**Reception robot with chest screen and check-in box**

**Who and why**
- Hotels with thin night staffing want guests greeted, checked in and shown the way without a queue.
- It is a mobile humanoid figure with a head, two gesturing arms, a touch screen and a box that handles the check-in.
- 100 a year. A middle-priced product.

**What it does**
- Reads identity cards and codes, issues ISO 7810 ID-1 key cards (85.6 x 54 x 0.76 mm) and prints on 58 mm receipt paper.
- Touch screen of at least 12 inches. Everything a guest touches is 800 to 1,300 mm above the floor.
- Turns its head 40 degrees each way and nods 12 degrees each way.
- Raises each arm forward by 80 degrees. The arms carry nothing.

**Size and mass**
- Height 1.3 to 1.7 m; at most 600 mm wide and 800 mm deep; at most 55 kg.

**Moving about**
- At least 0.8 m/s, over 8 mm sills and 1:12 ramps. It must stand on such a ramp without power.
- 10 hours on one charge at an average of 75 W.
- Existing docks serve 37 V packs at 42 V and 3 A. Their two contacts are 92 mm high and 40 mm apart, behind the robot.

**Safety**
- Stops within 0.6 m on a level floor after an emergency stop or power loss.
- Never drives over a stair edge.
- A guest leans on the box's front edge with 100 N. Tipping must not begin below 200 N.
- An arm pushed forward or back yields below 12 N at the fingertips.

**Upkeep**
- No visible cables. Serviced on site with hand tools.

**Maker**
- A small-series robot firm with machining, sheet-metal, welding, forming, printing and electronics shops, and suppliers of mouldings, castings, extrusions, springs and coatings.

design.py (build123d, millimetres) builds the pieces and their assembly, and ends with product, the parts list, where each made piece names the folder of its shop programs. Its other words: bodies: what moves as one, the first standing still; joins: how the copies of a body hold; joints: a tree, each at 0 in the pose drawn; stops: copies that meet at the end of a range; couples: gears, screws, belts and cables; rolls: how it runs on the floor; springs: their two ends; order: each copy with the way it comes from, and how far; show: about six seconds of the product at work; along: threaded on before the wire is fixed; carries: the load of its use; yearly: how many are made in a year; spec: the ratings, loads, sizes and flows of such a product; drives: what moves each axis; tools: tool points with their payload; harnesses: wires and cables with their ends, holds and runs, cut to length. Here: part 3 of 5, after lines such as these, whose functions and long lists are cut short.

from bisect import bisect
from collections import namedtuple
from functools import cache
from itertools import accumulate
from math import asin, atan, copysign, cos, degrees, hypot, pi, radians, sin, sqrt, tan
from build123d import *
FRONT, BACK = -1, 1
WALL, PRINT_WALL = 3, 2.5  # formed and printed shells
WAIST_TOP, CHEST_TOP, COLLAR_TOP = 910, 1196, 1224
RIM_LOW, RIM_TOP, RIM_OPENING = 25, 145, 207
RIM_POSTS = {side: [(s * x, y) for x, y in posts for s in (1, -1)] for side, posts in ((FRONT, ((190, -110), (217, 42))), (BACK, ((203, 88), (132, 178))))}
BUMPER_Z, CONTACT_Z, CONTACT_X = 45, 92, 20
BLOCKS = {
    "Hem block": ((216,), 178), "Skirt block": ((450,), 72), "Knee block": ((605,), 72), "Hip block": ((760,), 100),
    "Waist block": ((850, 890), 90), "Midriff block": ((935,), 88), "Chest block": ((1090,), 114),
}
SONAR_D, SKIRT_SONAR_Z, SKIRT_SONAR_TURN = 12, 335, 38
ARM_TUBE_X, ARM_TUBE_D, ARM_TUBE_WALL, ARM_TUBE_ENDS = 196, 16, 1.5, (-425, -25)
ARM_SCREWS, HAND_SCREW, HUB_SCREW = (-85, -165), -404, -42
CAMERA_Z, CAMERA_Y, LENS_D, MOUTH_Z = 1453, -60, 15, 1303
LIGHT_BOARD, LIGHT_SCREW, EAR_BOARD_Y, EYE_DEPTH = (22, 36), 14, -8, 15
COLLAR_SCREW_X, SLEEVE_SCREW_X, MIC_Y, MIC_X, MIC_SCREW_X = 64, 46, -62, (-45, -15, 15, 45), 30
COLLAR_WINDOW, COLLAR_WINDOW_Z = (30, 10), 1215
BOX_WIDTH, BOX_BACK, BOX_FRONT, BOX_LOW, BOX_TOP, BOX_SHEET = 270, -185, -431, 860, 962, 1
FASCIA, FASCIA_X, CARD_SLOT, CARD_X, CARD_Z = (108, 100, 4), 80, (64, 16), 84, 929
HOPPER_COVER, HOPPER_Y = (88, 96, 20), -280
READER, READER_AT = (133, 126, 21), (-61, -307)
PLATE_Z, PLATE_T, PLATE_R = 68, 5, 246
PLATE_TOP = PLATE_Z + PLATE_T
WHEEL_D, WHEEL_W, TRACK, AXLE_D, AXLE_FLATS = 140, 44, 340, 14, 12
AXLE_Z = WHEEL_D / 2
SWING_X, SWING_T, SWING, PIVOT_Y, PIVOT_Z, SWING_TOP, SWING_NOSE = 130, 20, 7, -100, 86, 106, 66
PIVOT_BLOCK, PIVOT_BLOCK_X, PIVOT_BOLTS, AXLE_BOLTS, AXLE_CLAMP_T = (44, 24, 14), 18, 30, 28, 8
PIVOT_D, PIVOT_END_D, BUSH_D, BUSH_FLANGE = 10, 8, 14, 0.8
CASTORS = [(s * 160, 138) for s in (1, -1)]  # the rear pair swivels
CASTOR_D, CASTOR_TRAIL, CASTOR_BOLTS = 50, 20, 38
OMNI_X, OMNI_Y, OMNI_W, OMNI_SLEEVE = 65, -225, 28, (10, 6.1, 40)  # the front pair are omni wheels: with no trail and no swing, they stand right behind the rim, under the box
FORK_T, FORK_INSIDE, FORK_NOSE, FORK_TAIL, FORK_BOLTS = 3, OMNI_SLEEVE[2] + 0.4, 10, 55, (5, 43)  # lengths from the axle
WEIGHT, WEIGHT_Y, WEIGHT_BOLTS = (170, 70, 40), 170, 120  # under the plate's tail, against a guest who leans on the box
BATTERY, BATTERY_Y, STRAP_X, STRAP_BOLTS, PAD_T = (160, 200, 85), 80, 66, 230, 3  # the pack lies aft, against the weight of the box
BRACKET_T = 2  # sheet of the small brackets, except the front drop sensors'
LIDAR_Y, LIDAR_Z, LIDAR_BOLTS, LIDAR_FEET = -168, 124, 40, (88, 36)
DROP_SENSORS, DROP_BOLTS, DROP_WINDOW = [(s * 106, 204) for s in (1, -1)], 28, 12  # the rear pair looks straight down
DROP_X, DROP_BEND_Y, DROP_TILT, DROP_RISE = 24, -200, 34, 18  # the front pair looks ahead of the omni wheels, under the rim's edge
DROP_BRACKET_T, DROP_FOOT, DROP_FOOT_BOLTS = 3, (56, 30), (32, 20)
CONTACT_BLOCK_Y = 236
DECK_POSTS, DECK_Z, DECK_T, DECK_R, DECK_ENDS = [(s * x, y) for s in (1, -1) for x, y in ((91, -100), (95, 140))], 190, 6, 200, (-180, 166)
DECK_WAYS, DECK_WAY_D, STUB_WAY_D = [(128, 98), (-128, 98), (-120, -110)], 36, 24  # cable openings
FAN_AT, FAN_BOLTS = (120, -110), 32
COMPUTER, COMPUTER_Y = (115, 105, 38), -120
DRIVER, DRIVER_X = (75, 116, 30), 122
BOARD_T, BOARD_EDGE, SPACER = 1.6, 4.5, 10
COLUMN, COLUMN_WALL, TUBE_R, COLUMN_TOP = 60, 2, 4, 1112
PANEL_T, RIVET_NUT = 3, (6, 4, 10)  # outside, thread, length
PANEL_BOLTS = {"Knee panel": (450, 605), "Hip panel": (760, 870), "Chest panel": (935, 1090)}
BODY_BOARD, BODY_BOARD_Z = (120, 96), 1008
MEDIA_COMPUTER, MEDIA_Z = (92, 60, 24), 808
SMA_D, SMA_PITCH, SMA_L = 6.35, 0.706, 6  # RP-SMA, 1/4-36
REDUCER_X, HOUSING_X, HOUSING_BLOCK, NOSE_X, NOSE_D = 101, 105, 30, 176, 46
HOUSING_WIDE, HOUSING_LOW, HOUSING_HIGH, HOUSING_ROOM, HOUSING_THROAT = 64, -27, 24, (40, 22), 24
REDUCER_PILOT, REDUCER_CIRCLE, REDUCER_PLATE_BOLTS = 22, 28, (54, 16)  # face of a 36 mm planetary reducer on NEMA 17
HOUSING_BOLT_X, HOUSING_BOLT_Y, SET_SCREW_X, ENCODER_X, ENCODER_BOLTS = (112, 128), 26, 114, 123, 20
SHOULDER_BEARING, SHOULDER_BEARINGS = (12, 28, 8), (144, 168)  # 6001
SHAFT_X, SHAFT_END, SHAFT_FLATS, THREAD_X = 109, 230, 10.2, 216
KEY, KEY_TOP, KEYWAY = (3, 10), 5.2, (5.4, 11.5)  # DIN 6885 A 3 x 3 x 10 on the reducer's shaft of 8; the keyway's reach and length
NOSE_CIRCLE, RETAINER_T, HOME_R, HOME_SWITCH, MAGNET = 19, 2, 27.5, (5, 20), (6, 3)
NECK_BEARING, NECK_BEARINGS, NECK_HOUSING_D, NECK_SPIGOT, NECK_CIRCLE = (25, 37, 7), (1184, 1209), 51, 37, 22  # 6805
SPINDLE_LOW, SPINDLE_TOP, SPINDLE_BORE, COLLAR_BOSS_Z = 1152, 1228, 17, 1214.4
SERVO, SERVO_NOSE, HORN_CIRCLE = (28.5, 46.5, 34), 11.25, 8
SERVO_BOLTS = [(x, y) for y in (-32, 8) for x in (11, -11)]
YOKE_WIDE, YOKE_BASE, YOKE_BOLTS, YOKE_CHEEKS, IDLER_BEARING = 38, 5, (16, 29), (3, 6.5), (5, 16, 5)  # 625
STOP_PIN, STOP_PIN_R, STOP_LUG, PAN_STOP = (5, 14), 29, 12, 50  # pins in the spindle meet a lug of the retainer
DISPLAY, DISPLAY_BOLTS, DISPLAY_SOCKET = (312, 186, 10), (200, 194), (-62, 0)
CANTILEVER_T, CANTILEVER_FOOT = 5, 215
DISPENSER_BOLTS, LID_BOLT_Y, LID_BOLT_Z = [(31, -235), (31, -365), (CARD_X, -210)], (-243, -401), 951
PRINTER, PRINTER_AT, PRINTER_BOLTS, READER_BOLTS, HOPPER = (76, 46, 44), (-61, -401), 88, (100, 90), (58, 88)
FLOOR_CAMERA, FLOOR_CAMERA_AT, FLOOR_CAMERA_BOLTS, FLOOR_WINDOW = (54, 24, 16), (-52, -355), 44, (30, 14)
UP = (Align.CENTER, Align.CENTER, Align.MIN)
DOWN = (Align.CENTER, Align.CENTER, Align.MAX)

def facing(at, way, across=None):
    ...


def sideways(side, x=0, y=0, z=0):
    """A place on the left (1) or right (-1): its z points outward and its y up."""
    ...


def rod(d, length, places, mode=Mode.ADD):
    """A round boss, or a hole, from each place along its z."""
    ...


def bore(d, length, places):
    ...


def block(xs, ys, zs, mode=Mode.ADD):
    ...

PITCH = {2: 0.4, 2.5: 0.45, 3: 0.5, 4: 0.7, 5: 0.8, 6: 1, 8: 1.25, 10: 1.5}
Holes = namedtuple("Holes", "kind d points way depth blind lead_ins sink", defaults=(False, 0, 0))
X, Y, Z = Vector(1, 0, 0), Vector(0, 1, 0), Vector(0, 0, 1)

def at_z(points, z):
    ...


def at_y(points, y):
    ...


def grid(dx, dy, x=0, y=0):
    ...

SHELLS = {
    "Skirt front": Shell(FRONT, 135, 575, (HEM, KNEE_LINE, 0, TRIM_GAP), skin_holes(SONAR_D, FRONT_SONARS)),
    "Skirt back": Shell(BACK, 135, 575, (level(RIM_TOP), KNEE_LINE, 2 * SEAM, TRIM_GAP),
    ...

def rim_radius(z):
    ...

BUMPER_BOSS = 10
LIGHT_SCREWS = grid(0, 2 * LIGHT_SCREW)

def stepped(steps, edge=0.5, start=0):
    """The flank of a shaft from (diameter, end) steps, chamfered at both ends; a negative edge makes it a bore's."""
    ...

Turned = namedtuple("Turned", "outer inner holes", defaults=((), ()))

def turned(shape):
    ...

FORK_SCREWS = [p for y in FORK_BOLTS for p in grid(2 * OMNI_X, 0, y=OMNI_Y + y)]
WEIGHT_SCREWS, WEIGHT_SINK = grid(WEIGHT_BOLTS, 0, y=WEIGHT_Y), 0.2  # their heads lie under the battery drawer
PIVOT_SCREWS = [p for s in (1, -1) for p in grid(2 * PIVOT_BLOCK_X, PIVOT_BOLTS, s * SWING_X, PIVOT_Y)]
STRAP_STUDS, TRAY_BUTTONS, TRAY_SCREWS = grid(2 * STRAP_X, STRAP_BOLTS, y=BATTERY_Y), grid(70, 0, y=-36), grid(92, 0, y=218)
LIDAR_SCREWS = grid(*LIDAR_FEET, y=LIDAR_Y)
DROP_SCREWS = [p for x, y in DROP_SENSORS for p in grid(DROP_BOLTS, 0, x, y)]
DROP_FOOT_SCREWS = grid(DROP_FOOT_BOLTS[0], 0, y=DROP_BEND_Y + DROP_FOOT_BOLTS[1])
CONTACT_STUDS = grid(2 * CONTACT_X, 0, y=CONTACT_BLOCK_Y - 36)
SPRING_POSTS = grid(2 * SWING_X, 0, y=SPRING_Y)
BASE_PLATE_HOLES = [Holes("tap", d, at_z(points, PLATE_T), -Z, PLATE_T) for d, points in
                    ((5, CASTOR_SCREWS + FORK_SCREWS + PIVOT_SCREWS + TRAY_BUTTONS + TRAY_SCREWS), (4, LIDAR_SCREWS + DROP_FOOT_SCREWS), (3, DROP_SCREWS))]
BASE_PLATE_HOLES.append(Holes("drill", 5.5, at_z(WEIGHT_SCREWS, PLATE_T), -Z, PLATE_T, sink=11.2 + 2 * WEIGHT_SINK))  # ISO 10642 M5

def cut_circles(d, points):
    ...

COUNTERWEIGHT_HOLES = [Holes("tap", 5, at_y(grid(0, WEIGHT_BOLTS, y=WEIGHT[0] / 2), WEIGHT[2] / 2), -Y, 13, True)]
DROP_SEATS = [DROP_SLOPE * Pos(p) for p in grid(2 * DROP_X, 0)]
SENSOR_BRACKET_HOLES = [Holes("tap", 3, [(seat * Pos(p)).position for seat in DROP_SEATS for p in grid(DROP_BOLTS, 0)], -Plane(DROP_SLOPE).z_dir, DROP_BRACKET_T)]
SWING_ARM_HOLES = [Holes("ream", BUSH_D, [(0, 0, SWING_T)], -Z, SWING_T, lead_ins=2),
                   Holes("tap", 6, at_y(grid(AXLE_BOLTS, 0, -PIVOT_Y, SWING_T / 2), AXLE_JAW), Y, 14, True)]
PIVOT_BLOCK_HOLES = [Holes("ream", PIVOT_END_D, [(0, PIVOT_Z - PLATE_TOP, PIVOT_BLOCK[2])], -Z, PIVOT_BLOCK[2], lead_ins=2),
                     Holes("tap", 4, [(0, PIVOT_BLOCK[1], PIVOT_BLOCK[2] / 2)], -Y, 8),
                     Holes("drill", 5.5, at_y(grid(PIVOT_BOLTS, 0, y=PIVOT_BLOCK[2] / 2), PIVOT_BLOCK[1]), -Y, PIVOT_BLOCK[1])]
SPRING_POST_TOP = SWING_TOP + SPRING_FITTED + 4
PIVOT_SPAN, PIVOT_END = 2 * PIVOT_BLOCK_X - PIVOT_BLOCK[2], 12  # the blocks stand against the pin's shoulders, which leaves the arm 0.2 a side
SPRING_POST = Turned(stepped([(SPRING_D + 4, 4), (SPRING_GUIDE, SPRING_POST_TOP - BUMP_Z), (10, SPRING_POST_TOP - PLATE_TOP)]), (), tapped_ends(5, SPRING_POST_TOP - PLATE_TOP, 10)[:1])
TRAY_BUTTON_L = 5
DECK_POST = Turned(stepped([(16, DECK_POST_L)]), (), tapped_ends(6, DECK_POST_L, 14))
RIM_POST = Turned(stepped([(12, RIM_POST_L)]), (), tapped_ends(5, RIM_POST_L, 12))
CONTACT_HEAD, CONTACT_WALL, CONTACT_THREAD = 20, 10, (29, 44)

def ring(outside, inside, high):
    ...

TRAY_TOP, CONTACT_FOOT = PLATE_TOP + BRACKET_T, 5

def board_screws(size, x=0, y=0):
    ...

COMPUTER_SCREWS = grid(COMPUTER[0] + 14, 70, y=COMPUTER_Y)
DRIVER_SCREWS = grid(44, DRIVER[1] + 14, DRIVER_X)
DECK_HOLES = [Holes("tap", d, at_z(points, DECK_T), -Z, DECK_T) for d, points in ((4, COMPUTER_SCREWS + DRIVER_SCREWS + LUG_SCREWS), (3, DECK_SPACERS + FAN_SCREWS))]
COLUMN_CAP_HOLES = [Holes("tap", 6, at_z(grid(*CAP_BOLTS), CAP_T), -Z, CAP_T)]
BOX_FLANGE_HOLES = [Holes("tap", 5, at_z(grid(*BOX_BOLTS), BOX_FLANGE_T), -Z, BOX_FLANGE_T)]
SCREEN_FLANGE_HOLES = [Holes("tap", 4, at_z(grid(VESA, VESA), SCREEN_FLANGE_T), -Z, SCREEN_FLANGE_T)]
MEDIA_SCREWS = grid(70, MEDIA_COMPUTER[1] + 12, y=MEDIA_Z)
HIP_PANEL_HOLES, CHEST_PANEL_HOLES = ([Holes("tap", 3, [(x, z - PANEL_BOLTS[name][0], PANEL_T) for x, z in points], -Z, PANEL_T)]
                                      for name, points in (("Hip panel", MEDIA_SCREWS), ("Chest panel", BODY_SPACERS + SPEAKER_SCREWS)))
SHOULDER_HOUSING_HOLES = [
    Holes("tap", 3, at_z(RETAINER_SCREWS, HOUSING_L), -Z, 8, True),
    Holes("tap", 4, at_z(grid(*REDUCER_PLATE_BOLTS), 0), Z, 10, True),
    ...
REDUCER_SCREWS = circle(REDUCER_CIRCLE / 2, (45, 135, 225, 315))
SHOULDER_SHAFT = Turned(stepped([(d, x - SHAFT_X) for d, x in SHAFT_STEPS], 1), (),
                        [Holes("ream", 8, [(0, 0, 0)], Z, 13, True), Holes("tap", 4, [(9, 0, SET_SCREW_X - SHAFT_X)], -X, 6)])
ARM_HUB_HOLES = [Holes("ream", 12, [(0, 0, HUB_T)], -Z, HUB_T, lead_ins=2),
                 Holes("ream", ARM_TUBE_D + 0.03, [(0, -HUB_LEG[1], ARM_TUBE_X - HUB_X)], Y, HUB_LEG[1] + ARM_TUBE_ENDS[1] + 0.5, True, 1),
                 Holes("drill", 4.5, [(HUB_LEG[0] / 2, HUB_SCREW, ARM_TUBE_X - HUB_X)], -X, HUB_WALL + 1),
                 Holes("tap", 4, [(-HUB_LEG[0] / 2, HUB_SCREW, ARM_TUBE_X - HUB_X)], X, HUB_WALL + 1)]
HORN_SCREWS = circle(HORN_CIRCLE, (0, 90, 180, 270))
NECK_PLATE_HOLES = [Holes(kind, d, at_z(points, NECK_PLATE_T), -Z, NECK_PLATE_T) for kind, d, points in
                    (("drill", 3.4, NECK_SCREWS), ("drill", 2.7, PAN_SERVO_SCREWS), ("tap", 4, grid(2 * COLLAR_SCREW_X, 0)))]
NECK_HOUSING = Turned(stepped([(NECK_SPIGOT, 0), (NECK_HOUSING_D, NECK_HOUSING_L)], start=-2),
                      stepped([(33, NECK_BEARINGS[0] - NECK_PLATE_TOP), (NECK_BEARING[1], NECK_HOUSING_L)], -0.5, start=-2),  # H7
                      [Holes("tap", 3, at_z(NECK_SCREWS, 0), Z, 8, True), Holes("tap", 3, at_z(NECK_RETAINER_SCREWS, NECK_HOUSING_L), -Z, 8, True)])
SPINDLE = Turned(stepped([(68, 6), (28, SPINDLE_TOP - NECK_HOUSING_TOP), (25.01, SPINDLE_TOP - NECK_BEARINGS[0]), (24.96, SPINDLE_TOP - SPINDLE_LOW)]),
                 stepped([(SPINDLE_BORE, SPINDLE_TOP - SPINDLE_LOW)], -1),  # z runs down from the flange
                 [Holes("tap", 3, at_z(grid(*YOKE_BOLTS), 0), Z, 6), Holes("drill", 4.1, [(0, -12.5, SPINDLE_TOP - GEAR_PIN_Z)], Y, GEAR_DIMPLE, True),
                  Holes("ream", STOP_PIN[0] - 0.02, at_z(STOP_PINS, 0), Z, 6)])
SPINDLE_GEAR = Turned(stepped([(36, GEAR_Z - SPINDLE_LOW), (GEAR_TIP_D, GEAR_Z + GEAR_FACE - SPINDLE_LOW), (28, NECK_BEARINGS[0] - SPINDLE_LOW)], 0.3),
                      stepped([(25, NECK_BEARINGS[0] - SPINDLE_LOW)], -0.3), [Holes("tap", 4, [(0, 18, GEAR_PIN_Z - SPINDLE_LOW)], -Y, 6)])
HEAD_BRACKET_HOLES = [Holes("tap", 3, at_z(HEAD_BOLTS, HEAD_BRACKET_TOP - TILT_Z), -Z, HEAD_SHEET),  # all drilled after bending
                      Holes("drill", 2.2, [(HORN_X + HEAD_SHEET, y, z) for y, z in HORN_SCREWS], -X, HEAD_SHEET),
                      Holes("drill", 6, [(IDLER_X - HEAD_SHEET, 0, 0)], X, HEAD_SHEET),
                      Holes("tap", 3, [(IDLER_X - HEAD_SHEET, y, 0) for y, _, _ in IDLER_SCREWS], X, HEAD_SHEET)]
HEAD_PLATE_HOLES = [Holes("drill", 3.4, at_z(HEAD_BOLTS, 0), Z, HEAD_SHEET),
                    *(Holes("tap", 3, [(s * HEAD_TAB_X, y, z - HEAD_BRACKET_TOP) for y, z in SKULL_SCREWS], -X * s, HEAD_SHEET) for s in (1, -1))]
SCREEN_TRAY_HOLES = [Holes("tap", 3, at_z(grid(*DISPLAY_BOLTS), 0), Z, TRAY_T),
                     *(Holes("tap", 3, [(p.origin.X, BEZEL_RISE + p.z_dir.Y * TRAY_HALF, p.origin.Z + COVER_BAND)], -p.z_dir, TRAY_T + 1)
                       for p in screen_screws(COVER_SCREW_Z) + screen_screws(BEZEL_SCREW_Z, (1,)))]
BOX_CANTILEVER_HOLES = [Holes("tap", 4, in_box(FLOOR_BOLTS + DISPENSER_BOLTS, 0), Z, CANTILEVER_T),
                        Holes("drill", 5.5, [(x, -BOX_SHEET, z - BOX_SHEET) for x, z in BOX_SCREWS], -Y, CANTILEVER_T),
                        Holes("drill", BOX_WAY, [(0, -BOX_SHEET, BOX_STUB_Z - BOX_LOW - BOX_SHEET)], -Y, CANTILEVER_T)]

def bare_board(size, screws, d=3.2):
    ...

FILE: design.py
def make_body_board():
    return bare_board(BODY_BOARD, board_screws(BODY_BOARD))


def make_light_board():
    return bare_board(LIGHT_BOARD, LIGHT_SCREWS, 2.4)


# ---------------------------------------------------------------- standard parts
HEADS = {  # across, high, key
    "ISO4762": {2: (3.8, 2, 1.5), 2.5: (4.5, 2.5, 2), 3: (5.5, 3, 2.5), 4: (7, 4, 3), 5: (8.5, 5, 4), 6: (10, 6, 5), 8: (13, 8, 6)},
    "ISO7380": {3: (5.7, 1.65, 2), 4: (7.6, 2.2, 2.5), 5: (9.5, 2.75, 3), 6: (10.5, 3.3, 4)},
    "TAPPING": {2.2: (4.2, 1.8, 1.5), 2.9: (5.5, 2.4, 2)},
    "ISO4026": {4: (4, 0, 2)},
    "ISO10642": {5: (11.2, 0, 3)},
}


def make_screw(name):
    standard, size = name.split()
    d, length = map(float, size.lstrip("M").split("x"))
    across, high, key = HEADS[standard][d]
    tip = (0.1 * d, 0.8 * d) if standard == "TAPPING" else (0.38 * d, 0.12 * d)
    neck = (d - across) / 2 if standard == "ISO10642" else 0
    with BuildPart() as screw:
        with BuildSketch(Plane.XZ):
            with BuildLine():
                Polyline((0, high), (0, -length), (tip[0], -length), (d / 2, tip[1] - length), (d / 2, neck))
                if standard == "ISO4026":
                    Line((d / 2, 0), (0, 0))
                elif standard == "ISO10642":
                    Polyline((d / 2, neck), (across / 2, 0), (0, 0))
                elif standard == "ISO4762":
                    Polyline((d / 2, 0), (across / 2, 0), (across / 2, 0.9 * high), (across / 2 - 0.08 * high, high), (0, high))
                else:
                    Polyline((d / 2, 0), (across / 2, 0), (across / 2, 0.2 * high))
                    RadiusArc((across / 2, 0.2 * high), (0.65 * key, high), -0.6 * across)
                    Line((0.65 * key, high), (0, high))
            make_face()
        revolve(axis=Axis.Z)
        with BuildSketch(Plane.XY.offset(high)):
            if standard == "TAPPING":
                Rectangle(1.2 * key, 0.3 * key)
                Rectangle(0.3 * key, 1.2 * key)
            else:
                RegularPolygon(key / 2, 6, major_radius=False)
        extrude(amount=-0.6 * (high or 3), mode=Mode.SUBTRACT)
    return screw.part


def nut(d, flats, high, collar=0):
    with BuildPart() as hexagon:
        with BuildSketch():
            RegularPolygon(flats / 2, 6, major_radius=False)
        extrude(amount=high)
        if collar:
            Cylinder(0.45 * flats, collar, align=UP)
        Hole(d / 2)
    return hexagon.part


def make_column_nut():
    return nut(8, 13, 6.8, 9.2)


def make_clutch_nut():
    return nut(10, 16, 8.4, 11.4)


def make_fork_nut():
    return nut(6, 10, 5.2, 7)


def make_axle_nut():
    return nut(AXLE_D, 21, 7)


CONTACT_NUT, SPRING_WASHER = 4.7, 1.2


def make_contact_nut():
    return nut(5, 8, CONTACT_NUT)


def make_contact_washer():
    return ring(11, 5.3, SPRING_WASHER)  # drawn pressed flat


def make_tray_stud():
    return turned(Turned([(2, 0), (2, 13.5), (1.55, 14)]))


def make_tray_nut():
    return nut(4, 7, 3.2, 5)


def make_board_spacer():
    with BuildPart() as spacer:
        with BuildSketch():
            RegularPolygon(2.5, 6, major_radius=False)
        extrude(amount=SPACER)
        Cylinder(1.5, 5, align=DOWN)
        bore(3, 7, [(0, 0, SPACER - 7)])
    return spacer.part


def make_clinch_nut():
    with BuildPart() as clinch:
        Cylinder(3.15, 1.5, align=UP)
        Cylinder(2.1, 0.9, align=DOWN)
        Hole(1.5)
    return clinch.part


def make_rivet_nut():
    return ring(*RIVET_NUT)  # without its flush head and set bulge


def make_insert():
    with BuildPart() as insert:
        Cylinder(2.5, 6, align=DOWN)
        Hole(2)
    return insert.part


def make_stop_pin():
    return turned(Turned(stepped([STOP_PIN], 0.5)))


TIE_MOUNT = (12.5, 12.5, 4)


def make_tie_mount():
    with BuildPart() as saddle:
        Box(*TIE_MOUNT[:2], 1.2, align=UP)
        Box(8, 5, TIE_MOUNT[2], align=UP)
        block((-2, 2), (-3, 3), (1.2, 2.8), Mode.SUBTRACT)
    return saddle.part


def grommet(hole, plate):
    return turned(Turned(stepped([(hole + 6, 0), (hole, plate), (hole + 6, plate + 2)], 0.8, -2), stepped([(hole - 6, plate + 2)], -1.5, -2)))


def make_deck_grommet():
    return grommet(DECK_WAY_D, DECK_T)


def make_stub_grommet():
    return grommet(STUB_WAY_D, COLUMN_WALL)


def make_home_switch():
    return turned(Turned(stepped([HOME_SWITCH], 0.3)))


def make_home_magnet():
    return turned(Turned(stepped([MAGNET], 0.2)))


def make_cover_magnet():
    return make_home_magnet()


# Two in series, each pressed 0.55, give 560 N: the arm slips at 4 N m, and still at 3.3 after 0.4 of wear. The nut sets it.
DISC_SPRING, DISC_SPRING_FITTED = (25, 12.2, 0.7), 1.05


def make_disc_spring():
    outer, inner, t = DISC_SPRING[0] / 2, DISC_SPRING[1] / 2, DISC_SPRING[2]
    with BuildPart() as spring:
        with BuildSketch(Plane.XZ):
            Polygon((inner, DISC_SPRING_FITTED - t), (outer, 0), (outer, t), (inner, DISC_SPRING_FITTED), align=None)
        revolve(axis=Axis.Z)
    return spring.part


def make_shoulder_bearing_inner():
    return ring(17.1, SHOULDER_BEARING[0], SHOULDER_BEARING[2])


def make_shoulder_bearing_outer():
    return ring(SHOULDER_BEARING[1], 17.6, SHOULDER_BEARING[2])


def make_neck_bearing_inner():
    return ring(28.8, NECK_BEARING[0], NECK_BEARING[2])


def make_neck_bearing_outer():
    return ring(NECK_BEARING[1], 29.3, NECK_BEARING[2])


def make_idler_bearing_inner():
    return ring(8.5, IDLER_BEARING[0], IDLER_BEARING[2])


def make_idler_bearing_outer():
    return ring(IDLER_BEARING[1], 9, IDLER_BEARING[2])


# ---------------------------------------------------------------- bought units
AXLE_END = 60


def make_wheel_stator():
    shoulder = TRACK / 2 - SWING_X - SWING_T / 2
    with BuildPart() as stator:
        Cylinder(AXLE_D / 2, AXLE_END, align=DOWN)
        Box(AXLE_D + 1, AXLE_FLATS, AXLE_END, align=DOWN, mode=Mode.INTERSECT)
        Cylinder(10, shoulder, align=DOWN)
        Cylinder(50, 26)
    return stator.part


def make_wheel():
    with BuildPart() as wheel:
        Cylinder(WHEEL_D / 2, WHEEL_W)
        fillet(wheel.edges().filter_by(GeomType.CIRCLE), 10)
        bore(106, 2, [(0, 0, WHEEL_W / 2 - 2), (0, 0, -WHEEL_W / 2)])
        Cylinder(50.5, 26.2, mode=Mode.SUBTRACT)
        Cylinder(10.03, WHEEL_W, align=DOWN, mode=Mode.SUBTRACT)
    return wheel.part


def make_castor_plate():
    with BuildPart() as plate:
        with BuildSketch():
            RectangleRounded(50, 50, 5)
            cut_circles(5.5, grid(CASTOR_BOLTS, CASTOR_BOLTS))
        extrude(amount=-2.5)
        Cylinder(18, 7, align=DOWN)
        Cylinder(5, 12, align=DOWN)
        rod(16, 2, [(0, 0, -13.1)])
    return plate.part


def make_castor_fork():
    axle = (CASTOR_TRAIL, CASTOR_D / 2 - PLATE_Z)
    with BuildPart() as fork:
        with BuildSketch(Plane.YZ):
            Polygon((-13, -9), (axle[0] - 8, axle[1] - 6), (axle[0] + 8, axle[1] - 6), (axle[0] + 8, axle[1] + 6), (13, -9), align=None)
        extrude(amount=13, both=True)
        Box(20.4, 100, 200, mode=Mode.SUBTRACT)
        rod(38, 3.95, [(0, 0, -11)])
        rod(6, 26, [facing((-13, *axle), X)])
        bore(10.06, 5, [(0, 0, -11)])
    return fork.part


def make_castor_wheel():
    with BuildPart() as wheel:
        Cylinder(CASTOR_D / 2, 20)
        fillet(wheel.edges().filter_by(GeomType.CIRCLE), 5)
        Hole(3.03)
    return wheel.part


def make_omni_sleeve():
    d, _, length = OMNI_SLEEVE
    collar = (length - OMNI_W) / 2 - 0.1
    return turned(Turned(stepped([(d + 4, collar), (d, length - collar), (d + 4, length)]), stepped([OMNI_SLEEVE[1:]], -0.5)))  # with the bearings' inner rings


def make_omni_wheel():
    pins, length = 18.5, 21  # of the rollers
    with BuildPart() as roller:
        with BuildSketch():
            Circle(CASTOR_D / 2)
            with Locations((pins, 0)):
                Rectangle(CASTOR_D, length, align=(Align.MIN, Align.CENTER), mode=Mode.INTERSECT)
        revolve(axis=Axis((pins, 0, 0), Y))
    with BuildPart() as wheel:
        Cylinder(pins + 1, OMNI_W)
        with Locations(*[Pos(0, 0, (-1) ** k * OMNI_W / 4) * Rot(0, 0, 45 * k) for k in range(8)]):
            add(roller.part)  # each turns on a pin in the hub
        Hole(OMNI_SLEEVE[0] / 2 + 0.03)
    return wheel.part


# Sockets of the bought units, in their own coordinates: plug, mouth, the way out, the row of pins
Socket = namedtuple("Socket", "plug at out row")
SOCKETS = {
    "Battery": {"main": Socket("XT60", (45, BATTERY[1] / 2, 55), Y, X), "charge": Socket("XT30", (-45, BATTERY[1] / 2, 55), Y, X)},
    "Lidar": {"data": Socket("JST PH 4", (0, 32, 9), Y, X)},
    "Drop sensor": {"io": Socket("JST PH 3", (0, 0, 14), Z, X)},
    "Bumper": {"io": Socket("JST PH 2", (0, rim_radius(BUMPER_Z) - 8, BUMPER_Z), -Y, X)},
    "Floor camera": {"usb": Socket("JST PH 4", (0, FLOOR_CAMERA[1] / 2, 11), Y, X)},
    "Navigation computer": {"power": Socket("JST VH 2", (57.5, 20, 22), X, Y), "drives": Socket("JST PH 3", (57.5, 2, 22), X, Y),
                            "fan": Socket("JST PH 2", (57.5, -14, 26), X, Y), "net": Socket("RJ45", (-57.5, 20, 22), -X, Y),
                            "chassis": Socket("JST PH 3", (-57.5, 0, 28), -X, Y), "lidar": Socket("JST PH 4", (-57.5, -16, 20), -X, Y),
                            "floor": Socket("JST PH 4", (38, 52.5, 26), Y, X)},
    "Wheel driver": {"power": Socket("XT60", (-22, 44, 30), Z, X), "bus": Socket("JST PH 3", (-22, -46, 30), Z, X),
                     "phases 1": Socket("MR30", (24, 44, 30), Z, X), "sensors 1": Socket("JST PH 7", (24, 24, 30), Z, X),
                     "phases 2": Socket("MR30", (2, 44, 30), Z, X), "sensors 2": Socket("JST PH 7", (2, 24, 30), Z, X),
                     "brake 1": Socket("JST PH 2", (24, 34, 30), Z, X), "brake 2": Socket("JST PH 2", (2, 34, 30), Z, X), "stop": Socket("JST XH 2", (-22, 22, 30), Z, X)},
    "Media computer": {"net": Socket("RJ45", (30, -30, 13), -Y, X), "link": Socket("JST XH 4", (-9, 30, 15), Y, X),
                       "box": Socket("JST PH 10", (-30, 30, 15), Y, X), "display": Socket("USB-C", (37.5, 30, 15), Y, X),
                       "camera": Socket("JST PH 4", (5, 30, 15), Y, X), "sound": Socket("JST PH 8", (21, 30, 15), Y, X)},
    "Shoulder motor": {"coils": Socket("JST PH 4", (21, 0, -64), X, Y)},
    "Shoulder encoder": {"io": Socket("JST PH 3", (0, 0, 9), Z, X)},
    "Servo": {"tail": Socket("JST EH 3", (0, SERVO_NOSE - SERVO[1], -17), -Y, X), "side": Socket("JST EH 3", (SERVO[0] / 2, 2, -7), X, Y)},
    "Speaker": {"coil": Socket("JST PH 2", (11, -18, 10), -Y, X)},
    "Microphone bar": {"usb": Socket("JST PH 4", (-44, 0, -6), -Z, X)},
    "Camera": {"usb": Socket("JST GH 4", (0, -4, -6), -Z, X)},
    "Display": {"usb": Socket("USB-C", (*DISPLAY_SOCKET, 0), -Z, Y)},
    "Card dispenser": {"io": Socket("JST XH 4", (-46, 0, 35), -X, Y)},
    "Identity reader": {"usb": Socket("JST PH 4", (0, 20, 0), -Z, X)},
    "Receipt printer": {"io": Socket("JST XH 4", (20, PRINTER[1] / 2, -32), Y, X)},
    "Sonar": {"io": Socket("JST GH 3", (0, 0, -18), -Z, X)},
}


def sockets(piece):
    for plug, at, out, across in SOCKETS[piece].values():
        family, _, pins = plug.rpartition(" ")
        pitch, more, high, deep = {"JST PH": (2, 1.8, 4.5, 4.5), "JST XH": (2.5, 2.3, 5.7, 5), "JST EH": (2.5, 2, 3.8, 4.5), "JST GH": (1.25, 1.2, 4.2, 3),
                                   "JST VH": (3.96, 0, 8.5, 7), "XT60": (0, 15.5, 8.2, 1.5), "XT30": (0, 10.2, 5.2, 6), "MR30": (0, 11.7, 5.5, 6),
                                   "RJ45": (0, 13.5, 13, 1.5), "USB-C": (0, 8.4, 2.6, 6.5)}[family or plug]  # mouths
        with Locations(facing(at, out, across)):
            Box((pitch * int(pins) if family else 0) + more + 0.3, high + 0.3, deep, align=DOWN, mode=Mode.SUBTRACT)


def case(size, radius, z=0):
    with BuildSketch(Plane.XY.offset(z)) as plan:
        RectangleRounded(*size[:2], radius)
    extrude(plan.sketch, amount=size[2])


def make_battery():
    with BuildPart() as battery:
        Box(*BATTERY, align=UP)
        fillet(battery.edges(), 4)
        sockets("Battery")
    return battery.part


def make_lidar():
    with BuildPart() as lidar:
        case((64, 64, 18), 22)
        Cylinder(29, 41, align=UP)
        fillet(lidar.edges().sort_by(Axis.Z)[-1], 4)
        bore(3, 6, at_z(grid(LIDAR_BOLTS, LIDAR_BOLTS), 0))
        sockets("Lidar")
    return lidar.part


def make_drop_sensor():
    with BuildPart() as sensor:
        case((DROP_BOLTS + 8, 14, 3), 3)
        case((18, 14, 14), 2)
        Cylinder(5, 3, align=DOWN)
        bore(3.4, 3, at_z(grid(DROP_BOLTS, 0), 0))
        sockets("Drop sensor")
    return sensor.part

def make_bumper():
    low, high = BUMPER_Z - 11, BUMPER_Z + 11
    with BuildPart() as bumper:
        with BuildSketch(Plane.XZ.rotated((0, 0, 15))):
            with BuildLine():
                foot = Line((rim_radius(low) + 0.03, low), (rim_radius(high) + 0.03, high))
                ThreePointArc(foot @ 1, (rim_radius(BUMPER_Z) + 9, BUMPER_Z), foot @ 0)
            make_face()
        revolve(axis=Axis.Z, revolution_arc=150)
        rod(BUMPER_BOSS, 11, [facing(SOCKETS["Bumper"]["io"].at, Y)])
        sockets("Bumper")
    return bumper.part


def finned_unit(piece, size, foot, screws, d, fins):
    with BuildPart() as unit:
        case((*foot, 3), 4)
        case(size, 4)
        with Locations((0, fins[2], size[2])):
            with GridLocations(8, 1, fins[0], 1):
                Box(4, fins[1], 4, align=DOWN, mode=Mode.SUBTRACT)
        bore(d, 3, at_z(screws, 0))
        sockets(piece)
    return unit.part


def make_navigation_computer():
    return finned_unit("Navigation computer", COMPUTER, (COMPUTER[0] + 26, 84), [(x, y - COMPUTER_Y) for x, y in COMPUTER_SCREWS], 4.5, (13, 90, 0))


def make_wheel_driver():
    return finned_unit("Wheel driver", DRIVER, (60, DRIVER[1] + 26), [(x - DRIVER_X, y) for x, y in DRIVER_SCREWS], 4.5, (8, 50, -12))


ANTENNA_JACK = facing((MEDIA_COMPUTER[0] / 2, -16, 15), X, Y)


def make_media_computer():
    with BuildPart() as computer:
        add(finned_unit("Media computer", MEDIA_COMPUTER, (82, MEDIA_COMPUTER[1] + 22), [(x, z - MEDIA_Z) for x, z in MEDIA_SCREWS], 3.4, (10, 30, 0)))
        rod(SMA_D, SMA_L + 1, [ANTENNA_JACK])
    return computer.part


def make_antenna():
    with BuildPart() as whip:
        Cylinder(5, 34, align=UP)
        rod(9, 95, [facing((0, 0, 28), -X)])
        fillet(whip.edges().sort_by(Axis.X)[0], 3)
        bore(SMA_D, SMA_L, [Pos()])
    return whip.part


def make_floor_camera():
    with BuildPart() as camera:
        case(FLOOR_CAMERA, 4)
        case((*FLOOR_WINDOW, BOX_SHEET), 3, -BOX_SHEET)
        bore(3, 7, at_z(grid(FLOOR_CAMERA_BOLTS, 0), 0))
        sockets("Floor camera")
    return camera.part


def make_fan():
    with BuildPart() as fan:
        case((40, 40, 10), 3)
        Hole(18.5)
        Cylinder(9, 10, align=UP)
        for turn in (0, 60, 120):
            Box(38, 2, 2, rotation=(0, 0, turn), align=UP)
        bore(3.4, 10, at_z(grid(FAN_BOLTS, FAN_BOLTS), 0))
    return fan.part


def make_shoulder_motor():
    with BuildPart() as motor:
        with BuildSketch(Plane.XY.offset(-73)) as stack:  # NEMA 17
            Rectangle(42, 42)
            chamfer(stack.vertices(), 4)
        extrude(amount=38)
        Cylinder(18, 35, align=DOWN)
        Cylinder(REDUCER_PILOT / 2 - 0.02, 2, align=UP)
        bore(8.04, 12, [(0, 0, -10)])
        bore(3, 8, at_z(REDUCER_SCREWS, -8))
        sockets("Shoulder motor")
    return motor.part


def make_reducer_shaft():
    with BuildPart() as shaft:
        rod(7.98, 30, [(0, 0, -10)])
        with BuildSketch(Plane.YZ):  # it comes with its key
            with Locations((0, SET_SCREW_X + 1 - REDUCER_X)):
                SlotOverall(KEY[1], KEY[0] - 0.01, rotation=90)
        extrude(amount=KEY_TOP)
    return shaft.part


def make_shoulder_encoder():
    with BuildPart() as head:
        case((12, ENCODER_BOLTS + 6, 2), 2)
        case((12, 12, 9), 1)
        Cylinder(3, HOUSING_WIDE / 2 - 12.5, align=DOWN)
        bore(2.7, 2, at_z(grid(0, ENCODER_BOLTS), 0))
        sockets("Shoulder encoder")
    return head.part


def make_encoder_magnet():
    return ring(23, 18.05, 4)


def make_servo():
    with BuildPart() as servo:
        with BuildSketch():
            with Locations((0, SERVO_NOSE - SERVO[1] / 2)):
                RectangleRounded(*SERVO[:2], 2)
        extrude(amount=-SERVO[2])
        bore(20.56, 2, [(0, 0, -2)])
        bore(2.5, 5, at_z(SERVO_BOLTS, -5) + at_z(SERVO_BOLTS, -SERVO[2]))
        sockets("Servo")
    return servo.part


def make_servo_horn():
    with BuildPart() as horn:
        Cylinder(10.25, 4)
        bore(2, 3.5, at_z(HORN_SCREWS, -1.5))
    return horn.part


def make_speaker():
    with BuildPart() as speaker:
        case((12, 56, 2), 3)
        case((36, 36, 18), 4)
        with Locations((0, 0, 14)):
            Cone(6, 15, 4, align=UP, mode=Mode.SUBTRACT)
        bore(3.4, 2, at_z(grid(0, 48), 0))
        sockets("Speaker")
    return speaker.part


def make_microphone_bar():
    with BuildPart() as bar:
        case((104, 13, 6), 2, -6)
        rod(5, COLLAR_TOP - PRINT_WALL - COLLAR_BOSS_Z - 0.3, [(x, 0, 0) for x in MIC_X])
        with BuildSketch(Plane.XZ.offset(3)):
            with Locations((0, COLLAR_WINDOW_Z - COLLAR_BOSS_Z)):
                SlotOverall(*COLLAR_WINDOW)
        extrude(amount=22)
        bore(3.2, 6, at_z(grid(2 * MIC_SCREW_X, 0), -6))
        sockets("Microphone bar")
    return bar.part


def make_camera():
    with BuildPart() as camera:
        case((34, 18, 1.6), 2, -1.6)
        case((18, 16, 4.4), 1, -6)
        Cylinder(LENS_D / 2, 25, align=UP)
        fillet(camera.edges().sort_by(Axis.Z)[-1], 4)
        bore(2.4, 2, at_z(grid(28, 0), -2))
        sockets("Camera")
    return camera.part


def make_display():
    with BuildPart() as display:
        case(DISPLAY, 5)
        with Locations(*at_z(grid(DISPLAY_BOLTS[0], 0), 0)):
            Box(12, DISPLAY_BOLTS[1] + 7, 1.5, align=UP)
        bore(3.4, 2, at_z(grid(*DISPLAY_BOLTS), 0))
        sockets("Display")
    return display.part


DISPENSER_Z = BOX_LOW + BOX_SHEET + CANTILEVER_T


def make_card_dispenser():  # for ISO 7810 ID-1 cards, 54 wide
    front, mouth = BOX_FRONT + 2 - HOPPER_Y, CARD_Z - DISPENSER_Z
    feet = [(x - CARD_X, y - HOPPER_Y, 0) for x, y in DISPENSER_BOLTS]
    with BuildPart() as dispenser:
        block((-46, 46), (front, 65), (0, 76))
        case((*HOPPER, 112), 1)
        block((-27.5, 27.5), (-43.2, 43.2), (mouth, 112), Mode.SUBTRACT)
        with BuildSketch(Plane.XZ.offset(-front)):
            with Locations((0, mouth)):
                RectangleRounded(*CARD_SLOT, 5)
        extrude(amount=2 + FASCIA[2])
        block((-28, 28), (front - 10, front + 20), (mouth - 1.5, mouth + 1.5), Mode.SUBTRACT)
        with Locations(*feet):
            Box(16, 10.4, 2, align=UP)
        bore(4.5, 2, feet)
        sockets("Card dispenser")
    return dispenser.part


def make_identity_reader():
    with BuildPart() as reader:
        case(READER, 12)
        fillet(reader.edges().group_by(Axis.Z)[-1], 9)
        bore(3, 7, at_z(grid(*READER_BOLTS), 0))
        sockets("Identity reader")
    return reader.part


def make_receipt_printer():  # for paper 58 wide
    with BuildPart() as printer:
        case(PRINTER, 1, -PRINTER[2])
        case((PRINTER_BOLTS + 10, PRINTER[1] + 6, 2), 3)
        block((-30, 30), (-12, -10), (-10, 2), Mode.SUBTRACT)
        bore(3.4, 2, at_z(grid(PRINTER_BOLTS, 0), 0))
        sockets("Receipt printer")
    return printer.part


def make_sonar():
    with BuildPart() as sonar:
        Cylinder(SONAR_D / 2 - 0.1, 18, align=DOWN)
        Cylinder(SONAR_D / 2 + 1, 1, align=UP)
        sockets("Sonar")
    return sonar.part


def make_stop_button():  # 22 mm panel hole, 40 mm head
    with BuildPart() as button:
        Cylinder(11, 30, align=DOWN)
        Cylinder(13, 10, align=UP)
        rod(40, 11, [(0, 0, 10)])
        fillet(button.edges().sort_by(Axis.Z)[-1], 7)
    return button.part


def make_stop_button_nut():
    return nut(22, 25, 3)


def make_power_button():
    with BuildPart() as button:
        Cylinder(8, 26, align=DOWN)
        Cylinder(9.5, 2, align=UP)
        Cylinder(6.5, 3, align=UP)
    return button.part


def make_power_button_nut():
    return nut(16, 19, 3)


# ---------------------------------------------------------------- pieces
WHITE, GREY, SILVER, BLACK = "white paint", "#6f7884 paint", "#aab3c0 paint", "black plastic"
ALUMINIUM, SHEET_ALUMINIUM, STEEL, TURNING_STEEL = "aluminium 6061-T6", "aluminium 5052-H32", "mild steel S235", "free-cutting steel 11SMnPb30"
SHAFT_STEEL = "alloy steel 42CrMo4"  # bar as supplied, quenched and tempered
STAINLESS = "stainless steel 304"
PIECES = {}


def thread(d, start, end, male=False, pitch=None):
    return {"male": male, "d": d, "pitch": pitch or PITCH[d], "from": list(start), "to": list(end)}


def threads(table):
    return [thread(h.d, p, Vector(p) + h.way * h.depth) for h in table if h.kind == "tap" for p in h.points]


def made(material, finish, *names):
    for name in names:
        PIECES[name] = {"folder": name.lower().replace(" ", "_"), "material": material, "finish": finish}


def bought(what, finish=None, **parts):
    for name, grams in parts.items():
        PIECES[name.replace("_", " ")] = {"bought": what, **({"finish": finish, "grams": grams} if finish else {})}


made("ABS", WHITE, *SHELLS, "Base rim", "Rim back", "Screen bezel", "Screen cover", "Collar", "Shoulder cup", "Face shell", "Skull", "Forearm", "Hopper cover",
     "Left upper arm front", "Left upper arm back", "Right upper arm front", "Right upper arm back")
made("ABS", SILVER, "Waist front", "Waist back")
made("ABS", GREY, "Knee trim", "Chest trim")
made("ABS", "light grey plastic", *BLOCKS)
made("ABS", BLACK, "Contact block")
made("resin", WHITE, "Neck sleeve", "Ear pod", "Left hand", "Right hand")
made("resin", GREY, "Elbow")
made("resin", "#bfeef8 plastic", "Eye ring")
made("resin", "#10181e plastic", "Eye")
made("resin", "#4a86c8 plastic", "Ear ring")
made("acrylic", "white plastic", "Box front")
made("steel DC01", "#e6eaf2 paint", "Box body", "Box lid", "Box roof")
made(STEEL, "dark grey paint", "Base plate")
made(STEEL, "#dfe3e8 paint", "Column", "Column foot", "Column cap", "Box stub", "Box flange", "Screen stub", "Screen flange")
made(STEEL, "zinc steel", "Axle clamp")
made(TURNING_STEEL, "zinc steel", "Spring post", "Tray button")
made(SHAFT_STEEL, "blackened steel", "Shoulder shaft", "Pivot pin")
made(TURNING_STEEL, "blackened steel", "Inner spacer", "Clutch spacer")
made(STAINLESS, "stainless steel", "Clutch plate", "Neck retainer")
made("spring steel", "blackened steel", "Wheel spring")
made("phosphor bronze", "bronze", "Pivot bush")
made("brass C360", "nickel", "Charging contact")
made("brass C360", "brass", "Idler pin", "Servo gear")
made("foam", "black foam", "Battery pad")
made(ALUMINIUM, "aluminium", "Swing arm", "Pivot block", "Deck post", "Rim post", "Deck", "Shoulder beam", "Shoulder housing", "Reducer plate", "Outer spacer",
     "Arm hub", "Arm tube", "Neck plate", "Neck housing", "Neck spacer", "Spindle spacer", "Spindle", "Spindle gear", "Yoke")
made(SHEET_ALUMINIUM, "aluminium", "Battery tray", "Battery strap", "Lidar bracket", "Skirt lug", *PANEL_BOLTS, "Shoulder retainer",
     "Head bracket", "Head plate", "Screen tray", "Box cantilever")
made("FR4", "green plastic", "Power board", "Chassis board", "Body board", "Light board")
made(STEEL, "zinc steel", "Wheel fork", "Counterweight")
made(SHEET_ALUMINIUM, "aluminium", "Sensor bracket")

bought("hub motor 5.5 inch 36 V 100 W with rubber tyre, Hall sensors, 1024-line encoder and spring-applied brake 2 N m, 24 V 7 W", "steel", Wheel_stator=1500, Wheel=1100)
bought("swivel castor 50 mm, top plate 50 x 50, 40 kg", "zinc steel", Castor_plate=80, Castor_fork=60, Castor_wheel=40)
bought("omni wheel 50 x 28, two rows of rollers, ball bearings on a sleeve 6 x 40, 40 kg", "steel", Omni_sleeve=15, Omni_wheel=65)
PIECES["Wheel"]["finish"], PIECES["Castor wheel"]["finish"], PIECES["Omni wheel"]["finish"] = "#202020 plastic", "grey plastic", "grey plastic"
bought("lithium-ion battery pack 37 V 30 Ah, 60 cells 21700, with BMS protection and thermistor", BLACK, Battery=4800)
bought("lidar 905 nm, 20 m, 5 V 2 W", BLACK, Lidar=180)
bought("infrared drop sensor 5 V 0.1 W", BLACK, Drop_sensor=6)
bought("rubber switch edge 22 x 9, self-adhesive, with socket", "dark grey rubber", Bumper=110)
bought("fanless PC 12 V 12 W with 32 GB drive and nine-axis attitude sensor", "dark grey paint", Navigation_computer=550)
bought("dual brushless servo driver 24-48 V 2 x 10 A, RS-485, with isolated stop input and two brake outputs regulated to 24 V, 0.5 A each", "black paint", Wheel_driver=350)
bought("ARM computer 12 V 6 W, 4 GB, with dual-band Wi-Fi and audio amplifier", "dark grey paint", Media_computer=180)
bought("Wi-Fi elbow antenna 2.4 and 5 GHz, RP-SMA", BLACK, Antenna=12)
bought("time-of-flight depth camera 100 x 75 degrees, 0.2 to 4 m, USB 5 V 2 W", BLACK, Floor_camera=45)
bought("fan 40 x 10, 12 V 1 W", BLACK, Fan=15)
bought("NEMA 17 stepper motor 1.2 A 0.3 N m with 27:1 planetary gearbox, 3 N m rated and 5 N m peak, keyed shaft", "steel", Shoulder_motor=500, Reducer_shaft=11)
bought("magnetic absolute encoder 5 V, read head and ring 18 x 23 x 4", BLACK, Shoulder_encoder=5)
bought("diametric ring magnet 23 x 18 x 4", "nickel", Encoder_magnet=5)
bought("bus servo 12 V, 3 N m stall, 212:1 metal gears, 12-bit absolute encoder", BLACK, Servo=78, Servo_horn=4)
bought("boxed speaker 8 ohm 3 W", BLACK, Speaker=35)
bought("four-microphone array with presence sensor, USB 5 V 1 W", BLACK, Microphone_bar=20)
bought("camera module 2 megapixel, USB 5 V 1 W", BLACK, Camera=12)
bought("13.3 inch open-frame touch display 1920 x 1080, USB-C 7 W", "#0b2416 plastic", Display=850)
bought("key card dispenser and encoder 24 V 15 W", BLACK, Card_dispenser=1300)
bought("identity card and code reader, USB 5 V 2 W", BLACK, Identity_reader=380)
bought("panel thermal printer 58 mm, 24 V 20 W", "white plastic", Receipt_printer=180)
bought("ultrasonic distance sensor 12 mm, 5 V 0.1 W, 1.5 m", "#3a3548 plastic", Sonar=5)
bought("emergency stop button 22 mm, latching, two NC contacts 3 A", "#c0281e plastic", Stop_button=40, Stop_button_nut=4)
bought("latching push button 16 mm, 48 V 1 A", "stainless steel", Power_button=14, Power_button_nut=2)
bought("thin nut M14 x 1.5, ISO 8675", "zinc steel", Axle_nut=13)
bought("self-adhesive cable tie mount 12.5 x 12.5", "white plastic", Tie_mount=0.3)
bought("rubber grommet for a hole of 36 in 6 plate", "black rubber", Deck_grommet=5)
bought("rubber grommet for a hole of 24 in 2 sheet", "black rubber", Stub_grommet=2)
bought("blind rivet nut M4, knurled, flush head, for a hole of 6", "zinc steel", Rivet_nut=1)
bought("hex spacer M3 x 10 male-female", "brass", Board_spacer=1.5)
bought("friction disc 30 x 12.4 x 1.5", "#6b4a2f plastic", Clutch_lining=2)
bought("disc spring DIN 2093 C 25 x 12.2 x 0.7, free height 1.6", "blackened steel", Disc_spring=2)
bought("conical spring washer DIN 6796 M5", "zinc steel", Contact_washer=0.7)
bought("Hall sensor in a barrel 5 x 20, 5 V, with lead", BLACK, Home_switch=2)
bought("BEARING 6001", Shoulder_bearing_inner=None, Shoulder_bearing_outer=None)
bought("BEARING 6805", Neck_bearing_inner=None, Neck_bearing_outer=None)
bought("BEARING 625", Idler_bearing_inner=None, Idler_bearing_outer=None)
for piece in ("Deck grommet", "Stub grommet"):
    PIECES[piece]["material"] = "rubber"
PIECES |= {name: {"bought": what} for name, what in {
    "Column nut": "ISO7040 M8", "Clutch nut": "ISO7040 M10", "Fork nut": "ISO7040 M6", "Contact nut": "ISO4032 M5", "Clinch nut": "CLINCH M3", "Insert": "INSERT M4x6",
    "Tray stud": "STUD M4x14", "Tray nut": "ISO10511 M4", "Stop pin": "ISO2338 5x14", "Home magnet": "MAGNET 6x3", "Cover magnet": "MAGNET 6x3"}.items()}

THREADS = {name: threads(table) for name, table in {
    "Base plate": BASE_PLATE_HOLES, "Swing arm": SWING_ARM_HOLES, "Pivot block": PIVOT_BLOCK_HOLES, "Spring post": SPRING_POST.holes, "Deck post": DECK_POST.holes, "Rim post": RIM_POST.holes,
    "Deck": DECK_HOLES, "Column cap": COLUMN_CAP_HOLES, "Box flange": BOX_FLANGE_HOLES, "Screen flange": SCREEN_FLANGE_HOLES,
    "Hip panel": HIP_PANEL_HOLES, "Chest panel": CHEST_PANEL_HOLES, "Shoulder housing": SHOULDER_HOUSING_HOLES, "Shoulder shaft": SHOULDER_SHAFT.holes,
    "Arm hub": ARM_HUB_HOLES, "Neck plate": NECK_PLATE_HOLES, "Neck housing": NECK_HOUSING.holes, "Spindle": SPINDLE.holes,
    "Spindle gear": SPINDLE_GEAR.holes, "Head bracket": HEAD_BRACKET_HOLES, "Head plate": HEAD_PLATE_HOLES,
    "Screen tray": SCREEN_TRAY_HOLES, "Box cantilever": BOX_CANTILEVER_HOLES, "Counterweight": COUNTERWEIGHT_HOLES, "Sensor bracket": SENSOR_BRACKET_HOLES,
    "Arm tube": [Holes("tap", 3, [(s * ARM_TUBE_D / 2, 0, HAND_SCREW - ARM_TUBE_ENDS[0])], -X * s, ARM_TUBE_WALL) for s in (1, -1)],
    "Lidar": [Holes("tap", 3, at_z(grid(LIDAR_BOLTS, LIDAR_BOLTS), 0), Z, 6)],
    "Floor camera": [Holes("tap", 3, at_z(grid(FLOOR_CAMERA_BOLTS, 0), 0), Z, 7)],
    "Shoulder motor": [Holes("tap", 3, at_z(REDUCER_SCREWS, 0), -Z, 8)],
    "Servo": [Holes("tap", 2.5, at_z(SERVO_BOLTS, 0), -Z, 5), Holes("tap", 2.5, at_z(SERVO_BOLTS, -SERVO[2]), Z, 5)],
    "Servo horn": [Holes("tap", 2, at_z(HORN_SCREWS, 2), -Z, 3.5)],
    "Identity reader": [Holes("tap", 3, at_z(grid(*READER_BOLTS), 0), Z, 7)]}.items()}
THREADS["Shoulder shaft"].append(thread(10, (0, 0, SHAFT_END - SHAFT_X), (0, 0, THREAD_X + 3 - SHAFT_X), male=True))
THREADS |= {
    "Charging contact": [thread(5, (0, 0, CONTACT_THREAD[1]), (0, 0, CONTACT_THREAD[0]), male=True)],
    "Media computer": [thread(SMA_D, *((ANTENNA_JACK * Pos(0, 0, z)).position for z in (SMA_L + 1, 0)), True, SMA_PITCH)],
    "Antenna": [thread(SMA_D, (0, 0, 0), (0, 0, SMA_L), pitch=SMA_PITCH)],
    "Wheel stator": [thread(AXLE_D, (0, 0, -AXLE_END), (0, 0, 14 - AXLE_END), True, 1.5)], "Axle nut": [thread(AXLE_D, (0, 0, 0), (0, 0, 7), pitch=1.5)],
    "Rivet nut": [thread(RIVET_NUT[1], (0, 0, 0), (0, 0, RIVET_NUT[2]))],
    "Board spacer": [thread(3, (0, 0, 0), (0, 0, -5), male=True), thread(3, (0, 0, SPACER), (0, 0, SPACER - 7))],
    "Stop button": [thread(22, (0, 0, 0), (0, 0, -30), True, 1)], "Stop button nut": [thread(22, (0, 0, 0), (0, 0, 3), pitch=1)],
    "Power button": [thread(16, (0, 0, 0), (0, 0, -26), True, 1)], "Power button nut": [thread(16, (0, 0, 0), (0, 0, 3), pitch=1)],
}
for piece, listed in THREADS.items():
    PIECES[piece]["threads"] = listed

# ---------------------------------------------------------------- copies, in the order of assembly
PLACES, BODIES, JOINS = {}, {"frame": []}, []
SCREW_KINDS = {"ISO4762": "Cap screw", "ISO7380": "Button screw", "ISO10642": "Countersunk screw", "ISO4026": "Set screw", "TAPPING": "Tapping screw"}
SIDES = ((1, "left"), (-1, "right"))
HALF_TURN, OVER = Rot(0, 0, 180), Rot(180, 0, 0)


def copies(piece, places, body="frame"):
    names = []
    for place in places:
        PLACES.setdefault(piece, []).append(Location(place))
        names.append(f"{piece}-{len(PLACES[piece])}")
    BODIES.setdefault(body, []).extend(names)
    return names


def one(piece, place=Pos(), body="frame", **joined):
    """One copy; glue=, press=, weld= or snap= names what it is joined to."""
    name, = copies(piece, [place], body)
    JOINS.extend([name, other, kind] for kind, other in joined.items())
    return name


def put(names, way=None, travel=60):
    step = {"put": [names] if isinstance(names, str) else list(names)}
    return step if way is None else {**step, "from": [round(v, 5) for v in way], "travel": travel}


def axis_of(place):
    return Plane(place).z_dir


def screws(what, seats, way=None, body="frame", white=False):
    """The steps that drive screws: seats are points under heads that face way, or places whose z looks out of the head.
    Those that clamp metal to metal, and all set screws, get medium threadlocker."""
    standard, size = what.split()
    piece = f"{'White screw' if white else SCREW_KINDS[standard]} {size}"
    PIECES[piece] = {"bought": what, **({"finish": WHITE} if white else {})}
    places = [Location(seat) if way is None else facing(seat, way) for seat in seats]
    steps = {}
    for name, place in zip(copies(piece, places, body), places):
        steps.setdefault(tuple(round(v, 5) for v in axis_of(place)), []).append(name)
    return [put(names, way, float(size.split("x")[1]) + 10) for way, names in steps.items()]


def aside(name, steps, way, travel):
    return [{"group": name, "steps": steps}, put("@" + name, way, travel)]


def on(frame, points, under=False):
    return [frame * Pos(p) * (OVER if under else Pos()) for p in points]


def insert(place, host):
    return put(one("Insert", place, press=host), axis_of(place), 15)  # knurled, and melted in


def bearing(piece, place, turning, **joined):
    return [one(f"{piece} bearing inner", place, turning[0]), one(f"{piece} bearing outer", place, turning[1], **joined)]


def castor(k, x, y):
    parts = [one("Castor plate", Pos(x, y, PLATE_Z)), one("Castor fork", Pos(x, y, PLATE_Z), f"castor fork {k}"),
             one("Castor wheel", sideways(1, x, y + CASTOR_TRAIL, CASTOR_D / 2), f"castor wheel {k}")]
    steps = [put(parts, -Z)]
    for u, v in grid(CASTOR_BOLTS, CASTOR_BOLTS):  # each screw is brought up beside the wheel
        screw, = screws("ISO7380 M5x8", [(x + u, y + v, PLATE_Z - 2.5)], -Z)
        steps.append({"put": screw["put"], "path": [[0, 0, -10], [12 if u > 0 else -12, 0, 0], [0, 0, -50]]})
    return steps


def front_wheel(k, side):
    on_axle = lambda x: sideways(side, OMNI_X + x, OMNI_Y, CASTOR_D / 2)
    cheek = FORK_INSIDE / 2 + FORK_T
    return [put(one("Wheel fork", Pos(side * OMNI_X, OMNI_Y, PLATE_Z)), -Z), *screws("ISO7380 M5x8", at_z(FORK_SCREWS[k - 1::2], PLATE_Z - FORK_T), -Z),
            put([one("Omni sleeve", on_axle(-OMNI_SLEEVE[2] / 2)), one("Omni wheel", on_axle(0), f"omni wheel {k}")], -Z),
            *screws("ISO4762 M6x55", [on_axle(cheek)]), put(one("Fork nut", on_axle(-cheek) * OVER), -X * side, 20)]


def drop_sensors():
    bracket = Pos(0, DROP_BEND_Y, PLATE_TOP)
    seats = [bracket * seat for seat in DROP_SEATS]
    front = [put(one("Sensor bracket", bracket)), put(copies("Drop sensor", seats), axis_of(seats[0]), 20),
             *screws("ISO7380 M3x8", [place for seat in seats for place in on(seat, at_z(grid(DROP_BOLTS, 0), 3))])]
    return [*aside("front drop sensors", front, Z, 60), *screws("ISO7380 M4x8", at_z(DROP_FOOT_SCREWS, PLATE_TOP + DROP_BRACKET_T), Z),
            put(copies("Drop sensor", at_z(DROP_SENSORS, PLATE_TOP)), Z), *screws("ISO7380 M3x8", at_z(DROP_SCREWS, PLATE_TOP + 3), Z)]


def wheel_unit(side, hand):
    swing, x = f"{hand} swing arm", side * SWING_X
    arm = one("Swing arm", sideways(1, x - SWING_T / 2, PIVOT_Y, PIVOT_Z), swing)
    pin = one("Pivot pin", sideways(1, x - PIVOT_SPAN / 2 - PIVOT_END, PIVOT_Y, PIVOT_Z))
    hub, clamp_z = sideways(side, TRACK / 2, 0, AXLE_Z), AXLE_Z - AXLE_FLATS / 2 - AXLE_CLAMP_T
    stator = one("Wheel stator", hub, swing)
    steps = [put(arm),
             *(put(one("Pivot bush", facing((x + s * (SWING_T / 2 + BUSH_FLANGE), PIVOT_Y, PIVOT_Z), -X * s), swing, press=arm), X * s) for s in (1, -1)),
             put(pin, X, 70),
             *(put(one("Pivot block", sideways(1, x + s * PIVOT_BLOCK_X - PIVOT_BLOCK[2] / 2, PIVOT_Y, PLATE_TOP)), X * s) for s in (1, -1)),
             put([stator, one("Wheel", hub, f"{hand} wheel")], -Z, 100),
             put(one("Axle clamp", Pos(x, 0, clamp_z) * Rot(0, 0, 90), swing), -Z, 80),
             *screws("ISO4762 M6x20", at_z(grid(0, AXLE_BOLTS, x), clamp_z), -Z, swing),  # 3 N m
             put(one("Axle nut", facing((x - side * SWING_T / 2, 0, AXLE_Z), -X * side), swing), -X * side, 30)]
    return aside(f"{hand} wheel unit", steps, Z, 120)


def chassis():
    lidar, rim_posts = Pos(0, LIDAR_Y, LIDAR_Z), RIM_POSTS[FRONT] + RIM_POSTS[BACK]
    buttons = at_z(TRAY_BUTTONS, PLATE_TOP + TRAY_BUTTON_L)
    steps = [put(one("Base plate", Pos(0, 0, PLATE_Z))),
             put(copies("Deck post", at_z(DECK_POSTS, PLATE_TOP)), Z), *screws("ISO7380 M6x16", at_z(DECK_POSTS, PLATE_Z), -Z),
             put(copies("Rim post", at_z(rim_posts, PLATE_TOP)), Z), *screws("ISO4762 M5x14", at_z(rim_posts, PLATE_Z), -Z),
             *(step for k, place in enumerate(CASTORS, 1) for step in castor(k, *place)),
             *(step for k, (side, _) in enumerate(SIDES, 1) for step in front_wheel(k, side)),
             put(one("Counterweight", sideways(1, -WEIGHT[0] / 2, WEIGHT_Y, PLATE_Z - WEIGHT[2] / 2)), -Z),
             *screws("ISO10642 M5x16", at_z(WEIGHT_SCREWS, PLATE_TOP - WEIGHT_SINK), Z),
             *(step for side, hand in SIDES for step in wheel_unit(side, hand)),
             *screws("ISO4762 M5x30", at_z(PIVOT_SCREWS, PLATE_TOP + PIVOT_BLOCK[1]), Z),
             *screws("ISO4026 M4x8", [(x, PIVOT_Y, PIVOT_Z + PIVOT_END_D / 2 + 7.98) for x, _ in PIVOT_SCREWS[::2]], Z),
             put(copies("Wheel spring", at_z(SPRING_POSTS, SWING_TOP)), Z, 100),
             put(copies("Spring post", on(Pos(), at_z(SPRING_POSTS, SPRING_POST_TOP), True)), Z, 130), *screws("ISO4762 M5x14", at_z(SPRING_POSTS, PLATE_Z), -Z),
             put(copies("Tray button", on(Pos(), buttons, True)), Z), *screws("ISO7380 M5x10", buttons, Z),
             *drop_sensors(),
             *aside("lidar", [put(one("Lidar bracket", Pos(0, LIDAR_Y, PLATE_TOP))), put(one("Lidar", lidar), Z),
                              *screws("ISO7380 M3x6", on(lidar, at_z(grid(LIDAR_BOLTS, LIDAR_BOLTS), -BRACKET_T), True))], Z, 130),
             *screws("ISO7380 M4x8", at_z(LIDAR_SCREWS, PLATE_TOP + BRACKET_T), Z)]
    return [*steps, *rim_cover("Base rim", FRONT)]


def rim_cover(piece, side):
    shell = one(piece)
    steps = [put(shell), put(one("Bumper", Rot(0, 0, 90 - 90 * side), glue=shell), Y * side, 220)]
    return [*aside(piece.lower(), steps, Z if side == FRONT else Y, 200), *screws("ISO7380 M5x12", at_z(RIM_POSTS[side], RIM_TOP), Z)]


RING_Y = CONTACT_BLOCK_Y - CONTACT_WALL - CONTACT_NUT

def battery_drawer():
    """Each ring terminal lies between two nuts, under a spring washer, so that no plastic carries its contact pressure."""
    tray, pack = one("Battery tray", Pos(0, BATTERY_Y, PLATE_TOP)), one("Battery", Pos(0, BATTERY_Y, TRAY_TOP))
    inward = lambda piece, y: copies(piece, [facing(p, -Y) for p in at_y(grid(2 * CONTACT_X, 0, y=CONTACT_Z), y)])
    straps = grid(2 * STRAP_X, 0, y=BATTERY_Y)
    contacts = [put(one("Contact block", Pos(0, CONTACT_BLOCK_Y, TRAY_TOP))), put(inward("Charging contact", CONTACT_BLOCK_Y + CONTACT_HEAD), Y),
                put(inward("Contact nut", RING_Y + CONTACT_NUT), -Y, 30), put(inward("Contact washer", RING_Y), -Y, 30), put(inward("Contact nut", RING_Y - SPRING_WASHER), -Y, 30)]
    steps = [put(tray), put([one("Tray stud", Pos(p), press=tray) for p in at_z(STRAP_STUDS + CONTACT_STUDS, PLATE_TOP)], -Z, 20),  # clinched
             *aside("contacts", contacts, Z, 40), put(copies("Tray nut", at_z(CONTACT_STUDS, TRAY_TOP + CONTACT_FOOT)), Z, 30), put(pack, Z, 100),
             put([one("Battery pad", Pos(p), glue=pack) for p in at_z(straps, TRAY_TOP + BATTERY[2])], Z),
             put(copies("Battery strap", [Pos(p) * Rot(0, 0, 90) for p in at_z(straps, TRAY_TOP)]), Z, 100), put(copies("Tray nut", at_z(STRAP_STUDS, TRAY_TOP + BRACKET_T)), Z, 100)]
    return [*aside("battery drawer", steps, Y, 300), *screws("ISO7380 M5x8", at_z(TRAY_SCREWS, TRAY_TOP), Z)]
